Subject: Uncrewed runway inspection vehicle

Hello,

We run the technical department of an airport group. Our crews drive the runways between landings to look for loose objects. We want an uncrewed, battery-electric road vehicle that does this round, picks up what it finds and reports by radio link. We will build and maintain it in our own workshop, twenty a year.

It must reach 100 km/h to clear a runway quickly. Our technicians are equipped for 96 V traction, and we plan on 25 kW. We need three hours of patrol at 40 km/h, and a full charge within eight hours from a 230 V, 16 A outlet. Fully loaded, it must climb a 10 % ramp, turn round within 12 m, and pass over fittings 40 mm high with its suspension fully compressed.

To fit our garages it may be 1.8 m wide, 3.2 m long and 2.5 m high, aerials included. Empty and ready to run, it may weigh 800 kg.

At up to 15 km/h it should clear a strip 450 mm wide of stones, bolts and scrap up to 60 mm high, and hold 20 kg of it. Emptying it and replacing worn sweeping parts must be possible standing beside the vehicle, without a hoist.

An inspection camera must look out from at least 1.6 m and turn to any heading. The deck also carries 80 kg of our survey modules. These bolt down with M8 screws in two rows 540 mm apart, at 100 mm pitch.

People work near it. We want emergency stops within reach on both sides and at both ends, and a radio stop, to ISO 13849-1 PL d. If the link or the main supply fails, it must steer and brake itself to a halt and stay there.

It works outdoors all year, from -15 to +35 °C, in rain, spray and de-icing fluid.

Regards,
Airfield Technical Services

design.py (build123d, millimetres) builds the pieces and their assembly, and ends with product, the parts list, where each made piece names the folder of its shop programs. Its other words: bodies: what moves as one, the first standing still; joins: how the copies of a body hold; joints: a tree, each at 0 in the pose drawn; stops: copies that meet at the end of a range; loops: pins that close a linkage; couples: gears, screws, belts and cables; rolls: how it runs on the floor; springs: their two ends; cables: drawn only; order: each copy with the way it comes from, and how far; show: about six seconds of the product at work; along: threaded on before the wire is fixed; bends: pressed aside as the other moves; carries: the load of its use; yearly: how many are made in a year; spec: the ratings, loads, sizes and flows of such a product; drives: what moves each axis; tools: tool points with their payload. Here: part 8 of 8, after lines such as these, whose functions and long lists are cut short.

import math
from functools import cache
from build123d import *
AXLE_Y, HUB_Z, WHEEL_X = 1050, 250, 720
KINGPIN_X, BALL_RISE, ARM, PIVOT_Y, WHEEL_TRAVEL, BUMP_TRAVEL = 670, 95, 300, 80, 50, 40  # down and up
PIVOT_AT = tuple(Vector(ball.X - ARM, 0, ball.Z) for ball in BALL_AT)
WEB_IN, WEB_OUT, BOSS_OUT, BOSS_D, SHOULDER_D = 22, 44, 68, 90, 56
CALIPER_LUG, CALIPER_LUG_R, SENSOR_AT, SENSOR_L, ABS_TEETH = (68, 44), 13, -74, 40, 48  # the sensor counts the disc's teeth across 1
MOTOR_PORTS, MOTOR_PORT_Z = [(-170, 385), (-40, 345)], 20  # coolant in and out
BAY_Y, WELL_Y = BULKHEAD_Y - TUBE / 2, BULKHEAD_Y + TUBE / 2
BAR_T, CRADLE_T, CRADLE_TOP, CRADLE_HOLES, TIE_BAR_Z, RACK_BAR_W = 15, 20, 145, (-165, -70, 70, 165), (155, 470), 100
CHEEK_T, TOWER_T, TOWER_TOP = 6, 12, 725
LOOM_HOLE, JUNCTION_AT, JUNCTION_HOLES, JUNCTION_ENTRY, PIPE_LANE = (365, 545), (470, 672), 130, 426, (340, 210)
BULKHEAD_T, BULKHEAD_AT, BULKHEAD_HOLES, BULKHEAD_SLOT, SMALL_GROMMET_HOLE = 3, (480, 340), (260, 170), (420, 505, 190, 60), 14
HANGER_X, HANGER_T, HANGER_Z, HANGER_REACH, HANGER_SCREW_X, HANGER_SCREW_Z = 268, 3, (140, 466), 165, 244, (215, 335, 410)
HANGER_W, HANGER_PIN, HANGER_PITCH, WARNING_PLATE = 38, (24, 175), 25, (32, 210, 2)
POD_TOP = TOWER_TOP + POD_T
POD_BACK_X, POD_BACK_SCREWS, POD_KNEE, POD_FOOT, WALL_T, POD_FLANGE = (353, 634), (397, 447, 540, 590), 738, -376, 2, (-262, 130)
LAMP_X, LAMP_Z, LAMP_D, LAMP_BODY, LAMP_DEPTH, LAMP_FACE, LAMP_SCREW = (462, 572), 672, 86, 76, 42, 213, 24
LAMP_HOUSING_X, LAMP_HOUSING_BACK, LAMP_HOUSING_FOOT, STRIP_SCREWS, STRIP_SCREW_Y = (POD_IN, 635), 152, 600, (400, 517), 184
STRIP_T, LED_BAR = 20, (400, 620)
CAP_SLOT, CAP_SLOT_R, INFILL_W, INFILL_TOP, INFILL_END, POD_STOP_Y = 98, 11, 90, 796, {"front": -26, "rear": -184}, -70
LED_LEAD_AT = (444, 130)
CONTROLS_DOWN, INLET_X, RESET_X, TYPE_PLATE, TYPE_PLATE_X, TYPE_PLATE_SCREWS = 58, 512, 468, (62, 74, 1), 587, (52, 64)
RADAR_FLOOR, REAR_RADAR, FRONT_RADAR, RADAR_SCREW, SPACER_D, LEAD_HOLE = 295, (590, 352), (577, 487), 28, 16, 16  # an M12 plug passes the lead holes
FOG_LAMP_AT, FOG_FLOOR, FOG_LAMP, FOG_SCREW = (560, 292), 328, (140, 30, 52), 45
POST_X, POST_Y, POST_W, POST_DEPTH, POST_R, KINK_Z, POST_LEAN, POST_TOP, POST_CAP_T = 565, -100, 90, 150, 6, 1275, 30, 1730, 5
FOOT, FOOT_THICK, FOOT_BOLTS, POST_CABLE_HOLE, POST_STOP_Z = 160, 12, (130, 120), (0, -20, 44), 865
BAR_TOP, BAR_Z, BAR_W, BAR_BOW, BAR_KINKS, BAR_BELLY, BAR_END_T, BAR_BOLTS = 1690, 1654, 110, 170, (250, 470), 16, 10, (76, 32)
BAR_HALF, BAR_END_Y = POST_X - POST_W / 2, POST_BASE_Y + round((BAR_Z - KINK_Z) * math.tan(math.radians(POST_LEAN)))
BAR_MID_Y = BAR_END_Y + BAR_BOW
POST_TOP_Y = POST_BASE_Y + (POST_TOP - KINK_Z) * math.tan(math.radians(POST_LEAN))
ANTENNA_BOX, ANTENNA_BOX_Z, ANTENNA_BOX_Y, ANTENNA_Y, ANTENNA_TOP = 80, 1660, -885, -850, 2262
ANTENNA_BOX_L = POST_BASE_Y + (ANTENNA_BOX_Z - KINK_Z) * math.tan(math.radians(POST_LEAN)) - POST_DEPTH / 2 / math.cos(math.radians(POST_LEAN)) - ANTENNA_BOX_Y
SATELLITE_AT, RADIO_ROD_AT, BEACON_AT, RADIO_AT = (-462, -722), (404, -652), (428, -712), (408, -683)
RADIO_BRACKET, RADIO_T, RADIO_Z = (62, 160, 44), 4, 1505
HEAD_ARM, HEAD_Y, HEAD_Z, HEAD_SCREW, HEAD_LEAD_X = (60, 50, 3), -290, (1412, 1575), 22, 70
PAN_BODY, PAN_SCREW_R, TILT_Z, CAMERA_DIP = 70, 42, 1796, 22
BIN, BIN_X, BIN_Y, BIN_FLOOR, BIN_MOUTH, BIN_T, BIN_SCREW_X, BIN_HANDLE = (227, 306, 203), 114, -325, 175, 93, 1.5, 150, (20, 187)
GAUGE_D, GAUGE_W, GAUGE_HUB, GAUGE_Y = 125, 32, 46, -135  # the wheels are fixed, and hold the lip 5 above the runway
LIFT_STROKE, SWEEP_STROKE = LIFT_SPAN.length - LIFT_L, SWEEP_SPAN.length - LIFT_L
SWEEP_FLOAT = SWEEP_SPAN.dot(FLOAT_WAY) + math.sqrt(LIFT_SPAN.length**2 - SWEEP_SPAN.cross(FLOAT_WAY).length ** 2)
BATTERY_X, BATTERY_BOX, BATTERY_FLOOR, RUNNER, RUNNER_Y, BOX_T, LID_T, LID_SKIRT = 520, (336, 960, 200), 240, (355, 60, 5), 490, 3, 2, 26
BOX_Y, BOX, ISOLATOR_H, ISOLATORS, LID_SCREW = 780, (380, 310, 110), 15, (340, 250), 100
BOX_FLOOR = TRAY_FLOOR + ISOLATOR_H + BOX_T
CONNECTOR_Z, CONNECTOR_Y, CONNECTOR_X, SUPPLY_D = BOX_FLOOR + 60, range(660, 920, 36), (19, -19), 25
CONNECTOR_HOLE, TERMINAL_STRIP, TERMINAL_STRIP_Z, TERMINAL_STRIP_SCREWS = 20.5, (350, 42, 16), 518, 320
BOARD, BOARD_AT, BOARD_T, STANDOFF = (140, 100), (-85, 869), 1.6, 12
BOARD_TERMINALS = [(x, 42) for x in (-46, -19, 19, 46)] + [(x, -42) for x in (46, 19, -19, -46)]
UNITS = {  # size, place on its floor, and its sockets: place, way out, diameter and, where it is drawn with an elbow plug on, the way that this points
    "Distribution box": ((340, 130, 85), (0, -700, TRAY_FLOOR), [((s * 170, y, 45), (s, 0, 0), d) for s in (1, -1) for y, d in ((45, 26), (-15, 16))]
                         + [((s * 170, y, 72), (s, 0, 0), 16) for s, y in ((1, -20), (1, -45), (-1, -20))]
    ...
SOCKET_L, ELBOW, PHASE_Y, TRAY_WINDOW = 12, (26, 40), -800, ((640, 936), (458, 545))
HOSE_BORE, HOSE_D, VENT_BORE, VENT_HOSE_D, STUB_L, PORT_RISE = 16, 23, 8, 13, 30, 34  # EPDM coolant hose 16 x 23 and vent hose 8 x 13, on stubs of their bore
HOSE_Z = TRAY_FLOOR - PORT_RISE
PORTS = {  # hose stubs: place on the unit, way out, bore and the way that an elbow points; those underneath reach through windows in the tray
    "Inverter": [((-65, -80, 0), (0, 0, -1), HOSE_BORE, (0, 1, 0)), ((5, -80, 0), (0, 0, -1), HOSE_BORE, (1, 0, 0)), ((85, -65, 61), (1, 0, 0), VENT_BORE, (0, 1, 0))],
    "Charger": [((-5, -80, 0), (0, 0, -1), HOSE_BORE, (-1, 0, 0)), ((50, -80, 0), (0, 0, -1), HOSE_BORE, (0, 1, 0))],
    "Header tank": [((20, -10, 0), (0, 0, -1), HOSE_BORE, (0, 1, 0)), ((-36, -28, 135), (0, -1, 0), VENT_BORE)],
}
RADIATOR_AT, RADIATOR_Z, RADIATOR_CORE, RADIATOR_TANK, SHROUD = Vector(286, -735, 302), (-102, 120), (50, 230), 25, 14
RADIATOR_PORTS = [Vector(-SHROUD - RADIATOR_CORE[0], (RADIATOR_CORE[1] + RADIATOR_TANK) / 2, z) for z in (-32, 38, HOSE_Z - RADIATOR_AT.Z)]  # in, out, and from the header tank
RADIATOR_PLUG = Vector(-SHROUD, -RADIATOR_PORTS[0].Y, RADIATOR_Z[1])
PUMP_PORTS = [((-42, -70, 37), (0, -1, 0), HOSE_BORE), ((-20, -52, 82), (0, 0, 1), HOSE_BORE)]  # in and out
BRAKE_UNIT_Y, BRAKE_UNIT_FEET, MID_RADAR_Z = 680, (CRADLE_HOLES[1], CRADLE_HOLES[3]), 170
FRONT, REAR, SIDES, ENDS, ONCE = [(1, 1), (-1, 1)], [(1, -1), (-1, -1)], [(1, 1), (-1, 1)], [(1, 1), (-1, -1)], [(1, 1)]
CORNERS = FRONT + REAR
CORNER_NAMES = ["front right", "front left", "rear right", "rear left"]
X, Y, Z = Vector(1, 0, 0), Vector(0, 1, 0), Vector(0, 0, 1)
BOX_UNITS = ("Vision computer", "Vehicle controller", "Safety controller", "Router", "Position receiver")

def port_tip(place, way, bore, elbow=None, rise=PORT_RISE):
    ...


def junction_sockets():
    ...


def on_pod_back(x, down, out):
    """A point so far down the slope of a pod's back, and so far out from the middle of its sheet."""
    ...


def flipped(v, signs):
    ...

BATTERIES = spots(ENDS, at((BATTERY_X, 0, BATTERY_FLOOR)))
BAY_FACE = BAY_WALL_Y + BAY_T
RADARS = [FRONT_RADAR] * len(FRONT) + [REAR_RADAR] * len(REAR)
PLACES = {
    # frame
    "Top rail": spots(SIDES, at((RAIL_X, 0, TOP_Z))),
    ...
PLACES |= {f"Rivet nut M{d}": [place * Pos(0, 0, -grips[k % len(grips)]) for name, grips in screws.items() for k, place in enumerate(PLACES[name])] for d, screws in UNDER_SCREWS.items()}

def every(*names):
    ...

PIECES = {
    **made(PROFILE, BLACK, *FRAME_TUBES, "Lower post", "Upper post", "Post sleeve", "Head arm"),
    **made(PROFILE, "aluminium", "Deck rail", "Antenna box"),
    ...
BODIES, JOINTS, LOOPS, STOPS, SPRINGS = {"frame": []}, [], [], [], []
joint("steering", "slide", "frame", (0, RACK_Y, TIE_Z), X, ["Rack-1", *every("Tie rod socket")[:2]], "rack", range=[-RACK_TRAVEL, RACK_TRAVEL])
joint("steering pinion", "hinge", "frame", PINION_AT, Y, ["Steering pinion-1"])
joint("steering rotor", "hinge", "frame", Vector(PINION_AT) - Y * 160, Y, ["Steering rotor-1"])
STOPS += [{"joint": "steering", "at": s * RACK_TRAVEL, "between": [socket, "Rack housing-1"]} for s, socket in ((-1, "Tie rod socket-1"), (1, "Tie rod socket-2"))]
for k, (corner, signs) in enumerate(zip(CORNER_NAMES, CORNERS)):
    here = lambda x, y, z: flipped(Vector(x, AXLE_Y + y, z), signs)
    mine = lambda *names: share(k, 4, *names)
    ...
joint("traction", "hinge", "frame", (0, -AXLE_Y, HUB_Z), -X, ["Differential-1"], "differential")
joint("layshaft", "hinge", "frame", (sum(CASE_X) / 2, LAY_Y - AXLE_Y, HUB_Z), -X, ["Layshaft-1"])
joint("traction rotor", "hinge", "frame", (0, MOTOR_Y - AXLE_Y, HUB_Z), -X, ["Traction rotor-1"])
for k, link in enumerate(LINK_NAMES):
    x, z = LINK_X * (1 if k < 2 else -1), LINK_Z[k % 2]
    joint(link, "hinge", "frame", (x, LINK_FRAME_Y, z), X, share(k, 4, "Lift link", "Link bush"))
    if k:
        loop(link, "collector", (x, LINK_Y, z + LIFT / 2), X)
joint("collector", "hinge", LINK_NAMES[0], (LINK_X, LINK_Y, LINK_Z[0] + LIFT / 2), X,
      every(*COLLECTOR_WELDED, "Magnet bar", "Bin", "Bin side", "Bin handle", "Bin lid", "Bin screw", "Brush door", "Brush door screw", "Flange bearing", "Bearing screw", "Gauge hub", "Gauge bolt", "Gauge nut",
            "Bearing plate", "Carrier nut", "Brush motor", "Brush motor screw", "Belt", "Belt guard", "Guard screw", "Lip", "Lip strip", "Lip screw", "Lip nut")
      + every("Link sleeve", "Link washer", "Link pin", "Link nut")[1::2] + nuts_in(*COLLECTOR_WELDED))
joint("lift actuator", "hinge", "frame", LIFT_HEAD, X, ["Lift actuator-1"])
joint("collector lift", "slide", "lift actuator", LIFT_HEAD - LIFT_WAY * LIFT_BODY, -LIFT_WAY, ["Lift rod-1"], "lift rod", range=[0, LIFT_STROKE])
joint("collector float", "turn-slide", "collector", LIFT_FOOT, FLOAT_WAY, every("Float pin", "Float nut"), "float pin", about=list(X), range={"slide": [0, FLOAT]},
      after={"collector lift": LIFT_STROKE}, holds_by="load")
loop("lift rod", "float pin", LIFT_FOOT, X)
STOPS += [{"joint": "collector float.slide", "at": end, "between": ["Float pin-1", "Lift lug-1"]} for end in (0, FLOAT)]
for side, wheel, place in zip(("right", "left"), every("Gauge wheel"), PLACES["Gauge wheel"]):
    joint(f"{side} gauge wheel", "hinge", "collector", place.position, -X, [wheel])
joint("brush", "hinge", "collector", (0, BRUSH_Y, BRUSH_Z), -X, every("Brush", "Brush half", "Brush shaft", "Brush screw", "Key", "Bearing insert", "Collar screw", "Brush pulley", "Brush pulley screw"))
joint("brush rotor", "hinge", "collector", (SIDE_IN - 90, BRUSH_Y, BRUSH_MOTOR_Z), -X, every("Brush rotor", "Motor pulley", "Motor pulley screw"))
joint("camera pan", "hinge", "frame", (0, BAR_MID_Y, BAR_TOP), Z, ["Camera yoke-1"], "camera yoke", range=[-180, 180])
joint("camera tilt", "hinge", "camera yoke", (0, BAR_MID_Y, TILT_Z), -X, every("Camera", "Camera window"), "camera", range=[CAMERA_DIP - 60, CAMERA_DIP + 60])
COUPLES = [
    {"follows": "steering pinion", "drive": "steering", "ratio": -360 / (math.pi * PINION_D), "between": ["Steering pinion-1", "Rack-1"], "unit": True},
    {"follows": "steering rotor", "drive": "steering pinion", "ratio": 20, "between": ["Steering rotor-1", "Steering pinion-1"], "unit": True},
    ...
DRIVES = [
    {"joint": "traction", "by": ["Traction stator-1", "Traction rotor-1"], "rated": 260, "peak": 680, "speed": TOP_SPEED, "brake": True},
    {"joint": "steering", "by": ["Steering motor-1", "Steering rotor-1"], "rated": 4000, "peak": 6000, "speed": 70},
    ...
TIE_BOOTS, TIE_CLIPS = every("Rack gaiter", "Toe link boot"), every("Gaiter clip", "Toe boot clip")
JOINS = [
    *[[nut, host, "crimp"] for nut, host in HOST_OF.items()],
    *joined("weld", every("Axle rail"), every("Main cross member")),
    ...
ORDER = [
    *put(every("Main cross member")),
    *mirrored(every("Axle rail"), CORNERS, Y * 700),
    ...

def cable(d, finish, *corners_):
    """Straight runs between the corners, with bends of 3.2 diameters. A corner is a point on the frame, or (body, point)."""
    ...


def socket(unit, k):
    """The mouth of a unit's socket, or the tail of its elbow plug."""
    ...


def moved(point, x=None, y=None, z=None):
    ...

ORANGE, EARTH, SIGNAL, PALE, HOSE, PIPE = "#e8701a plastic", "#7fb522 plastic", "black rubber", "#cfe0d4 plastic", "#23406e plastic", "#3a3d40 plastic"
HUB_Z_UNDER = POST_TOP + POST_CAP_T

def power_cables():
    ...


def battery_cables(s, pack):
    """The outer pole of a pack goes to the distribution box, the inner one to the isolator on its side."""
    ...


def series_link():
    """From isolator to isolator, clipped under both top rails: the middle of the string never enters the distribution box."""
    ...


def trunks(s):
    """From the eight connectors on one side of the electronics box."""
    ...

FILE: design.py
def corner_cables(signs, corner, radar):
    """From the eight sockets of a corner's junction block, and the brake line."""
    here = lambda x, y, z: flipped(Vector(x, AXLE_Y + y, z), signs)
    on_upright = lambda *point: (f"{corner} upright", here(*point))
    on_arm = lambda level, *points: [(f"{corner} {level} arm", here(*point)) for point in points]
    mouth, lamp, (hole_x, hole_z), (led_x, led_y), tray = PIVOT_Y + CHEEK_T / 2 + 22, LAMP_FACE - LAMP_DEPTH, LOOM_HOLE, LED_LEAD_AT, POD_TOP + STRIP_T / 2

    def lead(k, out, *points, d=4):
        x, z = (middle + shift for middle, shift in zip(JUNCTION_AT, junction_sockets()[k]))
        return cable(d, SIGNAL, here(x, mouth, z), here(x, out, z), *[p if isinstance(p[0], str) else here(*p) for p in points])

    to_bulkhead = [(440, -200, 465), *[(BULKHEAD_AT[0], WELL_Y - AXLE_Y + 12, z) for z in (460, BULKHEAD_AT[1] + BULKHEAD_HOLES[1] / 2 + 10)]]
    fan = flipped(RADIATOR_AT + RADIATOR_PLUG, signs) - Y * AXLE_Y
    to_radiator = [tuple(fan + Z * rise) for rise in (70, SOCKET_L)]
    cables = [lead(0, led_y, (led_x - 4, led_y, tray), (led_x - 4, LAMP_HOUSING_BACK - 8, tray)),
              lead(2, mouth + 12, (LAMP_X[0], lamp - 14, LAMP_Z), (LAMP_X[0], lamp, LAMP_Z)),
              lead(3, 135, (LAMP_X[1], 140, LAMP_Z), (LAMP_X[1], lamp, LAMP_Z)),
              lead(4, 119, (hole_x, 115, hole_z - 12), (hole_x, 20, hole_z - 12), (hole_x - 15, -15, 400), (hole_x - 15, -15, 320), *on_arm("upper", (450, -42, 326), (510, -30, 326), (545, -95, 326)),
                   on_upright(590, -55, 300), on_upright(640, SENSOR_AT, HUB_Z), on_upright(KINGPIN_X + WEB_IN - 10, SENSOR_AT, HUB_Z)),
              lead(5, 140, (470, 140, 570), (radar[0], 205, radar[1]), (radar[0], RADAR_FLOOR, radar[1])),
              lead(7, 130, (500, 130, 600), (hole_x + 12, 140, hole_z - 3), (hole_x + 12, -130, hole_z - 3), *(to_radiator if signs == REAR[0] else to_bulkhead), d=5)]
    pipe_x, pipe_z = PIPE_LANE
    port = Vector(BRAKE_UNIT_FEET[1] - 60 + 21 * signs[0], BRAKE_UNIT_Y + (118 if signs in FRONT else 100), CRADLE_TOP + 55)
    clear = [port, port + X * signs[0] * 25, (signs[0] * 200, port.Y + 20, pipe_z), (signs[0] * pipe_x, port.Y + 20, pipe_z)] if signs[0] > 0 or signs in FRONT else [
        port, port - X * 26, (port.X - 26, port.Y, 250), (-pipe_x + 90, port.Y, 250), (-pipe_x, port.Y, pipe_z)]
    # The hose is clipped along the lower wishbone and crosses to the upright in a free bow, close to the steering axis
    hose = [*on_arm("lower", (440, 62, 176), (530, 42, 176), (565, 75, 262)), on_upright(632, 52, 215), on_upright(645, 108, HUB_Z), on_upright(KINGPIN_X + WEB_OUT - 22, 108, HUB_Z)]
    if signs in FRONT:
        onto_arm = [here(pipe_x, 30, pipe_z), here(PIVOT_AT[0].X + 25, 35, 190)]
    else:  # it leaves the frame ahead of the inner joint, and crosses from leg to leg under the plain middle of the shaft
        onto_arm = [here(pipe_x, -130, pipe_z), here(PIVOT_AT[0].X + 15, -85, 200), *on_arm("lower", (440, -62, 176), (475, -53, 176), (490, 50, 176))]
    cables.append(cable(6, PIPE, *clear, *onto_arm, *hose[signs in REAR:]))
    if signs in FRONT:
        fog_x, fog_z = FOG_LAMP_AT
        cables += [lead(1, led_y, (led_x + 4, led_y, tray), (465, POD_STOP_Y, tray), (POST_X, POD_STOP_Y, tray), (POST_X, POD_STOP_Y, INFILL_TOP - 42)),
                   lead(6, 120, (485, 120, 560), (450, 215, 430), (470, 280, 330), (fog_x, 295, fog_z), (fog_x, FOG_FLOOR, fog_z))]
        return cables
    # The post's stop button has a flying lead, which drops through the foot and is plugged in here once the button is screwed home
    through = lambda dx, dz: [(hole_x + dx, y, hole_z + dz) for y in (125, -115)]
    foot = (POST_X + 11, POST_Y + POST_CABLE_HOLE[1])
    cables.append(lead(1, 122, *through(5, 12), (*foot, 640), (*foot, POST_STOP_Z), (POST_X, POST_Y, POST_STOP_Z), (POST_X, POST_Y + POST_DEPTH / 2 - 42, POST_STOP_Z)))
    if signs[0] > 0:
        cables.append(lead(6, 120, *through(3, 0), (420, -200, 640), *[tuple(on_pod_back(RESET_X, CONTROLS_DOWN, WALL_T / 2 - depth)) for depth in (60, 32)]))
    return cables


def gantry_cables(s):
    """From the hub on one post."""
    x, y, stems = s * POST_X, BAR_END_Y, BAR_TOP - 14
    hub = lambda dx, dy: Vector(x + s * dx, POST_TOP_Y + dy, HUB_Z_UNDER)

    def into_bar(dx, dy, dz, *points, finish=SIGNAL, d=4):
        return cable(d, finish, hub(dx, -28), hub(dx, -28) - Z * 20, (x + s * dx, y + dy, BAR_Z + dz), (s * (BAR_HALF - 20), y + dy, BAR_Z + dz), *points)

    below = lambda a, b, top=stems: [(a, b, top - 22), (a, b, top)]
    bow = [(s * (BAR_KINKS[1] - 10), y, BAR_Z - 12), (s * BAR_KINKS[0], BAR_MID_Y, BAR_Z - 4)]
    cables = [cable(5, SIGNAL, hub(-12, -16), hub(-12, -16) - Z * 30, (x, y - 20, ANTENNA_BOX_Z + 32), (x, ANTENNA_BOX_Y + ANTENNA_BOX_L + 4, ANTENNA_BOX_Z), *below(x, ANTENNA_Y, ANTENNA_BOX_Z + ANTENNA_BOX / 2 - 14)),
              cable(4, SIGNAL, hub(12, -28), hub(12, -28) - Z * 20, (x + s * 12, y, BAR_Z), (x + s * (POST_W / 2 - 14), y, BAR_Z))]
    if s < 0:
        return cables + [into_bar(-12, 4, 4, *below(*SATELLITE_AT)), into_bar(0, -2, -4, *bow, (-PAN_BODY / 2, BAR_MID_Y, BAR_Z - 4), d=6)]
    radio = Vector(RADIO_AT[0], RADIO_AT[1], RADIO_Z + 40 + SOCKET_L)
    head = Vector(50, HEAD_Y - 30, HEAD_Z[1])
    return cables + [into_bar(-12, -4, 5, *below(*BEACON_AT)),
                     into_bar(-5, 5, 4, (450, y + 20, BAR_Z + 4), moved(radio + X * 2.5, z=BAR_Z + 4), radio + X * 2.5),
                     cable(4, SIGNAL, radio - X * 2.5, moved(radio - X * 2.5, z=BAR_Z - 14), (*RADIO_ROD_AT, BAR_Z), (*RADIO_ROD_AT, stems)),
                     into_bar(3, 0, -5, *bow, (HEAD_LEAD_X, BAR_MID_Y, BAR_Z), (HEAD_LEAD_X, BAR_MID_Y, 1540), (20, -450, 1535), (head.X, head.Y - 50, head.Z + 40), head + Z * 40, head, finish=PALE, d=6)]


def coolant_hoses():
    """Pump, inverter, charger, motor, radiator. The header tank stands highest: it feeds and vents the radiator's outlet tank, and the inverter vents into it."""
    # Each hose is pushed 25 over its stubs and held behind their beads by spring band clamps; it is drawn to their tips, without the clamps
    inverter, charger, tank = ([Vector(UNITS[name][1]) + port_tip(*port) for port in ports] for name, ports in PORTS.items())
    motor = [Vector(0, -AXLE_Y, HUB_Z) + port_tip((x, y, MOTOR_PORT_Z), Y, HOSE_BORE, X, 0) for x, y in MOTOR_PORTS]
    radiator = [RADIATOR_AT + port_tip(port, -X, HOSE_BORE) for port in RADIATOR_PORTS]
    pump = [(PLACES["Coolant pump"][0] * Pos(port_tip(*port))).position for port in PUMP_PORTS]
    runs = [(pump[1], pump[1] - Y * 50, (-215, -870, HOSE_Z - 8), inverter[0] + Y * 35, inverter[0]),
            (inverter[1], charger[0]),
            (charger[1], moved(charger[1], y=-850), moved(motor[0], charger[1].X, z=340), motor[0] + X * 40, motor[0]),
            (motor[1], motor[1] + X * 35, radiator[0] - X * 35, radiator[0]),
            (radiator[1], moved(radiator[1], -200), pump[0] + X * 40, pump[0]),
            (tank[0], moved(radiator[2], tank[0].X), radiator[2])]
    return [cable(HOSE_D, HOSE, *run) for run in runs] + [cable(VENT_HOSE_D, HOSE, inverter[2], inverter[2] + Y * 25, tank[1] - Y * 25, tank[1])]


def lanyards():
    """A wire tethers each linch pin to the foot of its hanger rail."""
    y, z = BAY_FACE + HANGER_PIN[0], HANGER_PIN[1]
    run = [Vector(HANGER_X, y + 20, z - 19), Vector(HANGER_X + 25, y + 30, z - 55), Vector(HANGER_X + 5, y, z - 55), Vector(HANGER_X - HANGER_T / 2, y, HANGER_Z[0])]
    return [cable(1.5, "stainless steel", *[flipped(point, signs) for point in run]) for signs in CORNERS]


def box_cables():
    """Inside the electronics box: the fused terminal strip reaches each connector, each unit's sockets and the safety board's terminals."""
    # Network and antenna leads run beside the strip from plug to plug, and are drawn to it with the rest
    face, floor = BOX_Y - BOX[1] / 2 + BOX_T + TERMINAL_STRIP[2], BOX_FLOOR - BOX_T + STANDOFF + BOARD_T
    cables = [cable(10 if k == 5 else 4, SIGNAL, *[(s * x, y, CONNECTOR_Z) for x, y in ((166 - 7 * k, face), (166 - 7 * k, row), (BOX[0] / 2 - 10, row))])
              for s in (1, -1) for k, row in enumerate(CONNECTOR_Y)]
    cables += [cable(18, SIGNAL, (x, face, CONNECTOR_Z), (x, BOX_Y + BOX[1] / 2 - 10, CONNECTOR_Z)) for x in CONNECTOR_X]
    for end in [socket(unit, k) for unit in BOX_UNITS for k in range(len(UNITS[unit][2]))] + [Vector(BOARD_AT[0] + x, BOARD_AT[1] + y, floor) for x, y in BOARD_TERMINALS]:
        level = max(CONNECTOR_Z + 6 + (end.Y - face) / 11, end.Z + 14)
        cables.append(cable(4, SIGNAL, (end.X, face, level), moved(end, z=level), end))
    return cables


CABLES = [*power_cables(), *battery_cables(1, BATTERIES[0]), *battery_cables(-1, BATTERIES[1]), series_link(), *trunks(1), *trunks(-1), *box_cables(), *gantry_cables(1), *gantry_cables(-1),
          *coolant_hoses(), *lanyards(), *[lead for corner in zip(CORNERS, CORNER_NAMES, RADARS) for lead in corner_cables(*corner)]]

product = {
    "name": "Runway inspection vehicle",
    "yearly": 20,
    "pieces": PIECES,
    "bodies": BODIES,
    "joins": JOINS,
    "joints": JOINTS,
    "stops": STOPS,
    "loops": LOOPS,
    "couples": COUPLES,
    "springs": SPRINGS,
    "bends": [list(pair) for pair in zip(TIE_BOOTS, every("Tie rod"))],
    "drives": DRIVES,
    "tools": [{"on": "Bin-1", "at": [0, BIN_Y, BIN_FLOOR + 70], "payload_kg": 20}],
    "rolls": {"along": [0, 1, 0], "wheels": [[f"{corner} wheel", tyre] for corner, tyre in zip(CORNER_NAMES, every("Tyre"))], "driven_by": "rear right wheel"},
    # 230 V, 16 A: from the inlet on the right rear pod to the charger; its earth goes to a screw of its own on the frame, which is left bare there.
    # 96 V, on 95 mm2 of 180 C silicone cable: four modules in series. The string's two ends go to the distribution box; its middle runs from pack to pack through both isolators.
    #   Behind the box's two drive contactors lie the inverter (three phases and the resolver lead to the traction motor) and the brush motor's own driver. The converter and
    #   the charger (35 A, through a charge contactor) have fused branches ahead of them, so that the vehicle charges and keeps its 24 V with the drives dead and the brake on.
    #   The inverter is set to draw 335 A at most, which is 25 kW at the shaft on a low pack (84 V): torque falls with speed from there. With converter (24 A) and brush (11 A)
    #   that is 370 A, under a 400 A main fuse; sockets, terminals, isolators and box bear 500 A.
    # 24 V, 80 A, on 2 x 16 mm2: converter and backup battery, through the fused strip in the electronics box; all loads together take 68 A, 78 at the steering's peak.
    #   The backup battery gives 120 A, so it carries the whole rail, for 7 minutes; it charges through its own limiter, at 5 A at most and only while the converter has that to spare.
    #   Steering (21 A, 31 peak) and brake unit (17 A), on 4 mm2, and the lift actuator (5 A) have their own drivers and encoders, each on one lead with CAN.
    #   A loom to each corner's junction block serves lamps, light bar, radar, wheel-speed sensor and buttons, and the radiator's fan (3.8 A), the pump (2 A) or a loudspeaker.
    #   Fan and pump also run while the vehicle charges.
    #   A trunk up each post serves its hub: pan-tilt camera, sensor head, side camera, beacon and antennas. The front tray's two fans, bay camera and middle radar have leads of their own.
    # Isolators: each breaks the middle of the 96 V string, so that no circuit is left between the two battery leads in the box. Their auxiliary contacts, in series, hold the
    #   backup battery's main relay and, over the box's control lead, the charge contactor and the charger's interlock input. With either one locked off the 96 V and 24 V rails
    #   have no source, plugged in or not. Each pack still has 48 V between its own two plugs, and the mains lead is live up to the charger: these are unplugged for work on them.
    # Stop circuit: the six buttons, the interlocks of the two middle deck panels, the radio stop and the vehicle controller's enable each reach the safety controller on two pulsed
    #   channels; the inlet's pilot contact bars driving. It holds each drive contactor by an output of its own, and works the force-guided relays of the safety board: K1 and K2 in series feed
    #   the lift actuator and the enables of inverter, brush and pan-tilt; behind them K3 and K4 switch both poles of the parking brake's release. A stop latches until
    #   every relay and contactor is read back open and the reset button is pressed. The steering holds its line until the wheels stand, and then loses its enable too.
    "cables": CABLES,
    "order": ORDER,
    "carries": [{"on": every("Deck rail"), "newtons": 800}],
    "show": [
        {"move": {"camera pan": 150, "camera tilt": 20}, "seconds": 1},
        {"move": {"steering": 55, "front left suspension": 1.6, "front right suspension": 0.1}, "seconds": 0.7},
        {"move": {"steering": -55, "front left suspension": 0.1, "front right suspension": 1.6}, "seconds": 0.9},
        {"move": {"steering": 0, "front left suspension": 0, "front right suspension": 0}, "seconds": 0.4},
        {"move": {"collector lift": SWEEP_STROKE, "collector float.slide": 0, "camera pan": 180, "camera tilt": -15}, "seconds": 0.9},
        {"move": {"collector lift": LIFT_STROKE, "collector float.slide": SWEEP_FLOAT}, "seconds": 0.3},
        {"light": True, "move": {"traction": 360, "rear right wheel": 360, "brush": 1440, **{f"{side} gauge wheel": 360 * 2 * HUB_Z / GAUGE_D for side in ("right", "left")}}, "seconds": 2, "steady": True},
        {"move": {"collector lift": SWEEP_STROKE, "collector float.slide": 0}, "seconds": 0.3},
        {"move": {"collector lift": 0, "collector float.slide": 0, "camera pan": 0, "camera tilt": 0}, "seconds": 1},
    ],
    "spec": {"grams": 700000, "size": [1600, 2830, 2260], "volts": 96, "watts": 25000},
}
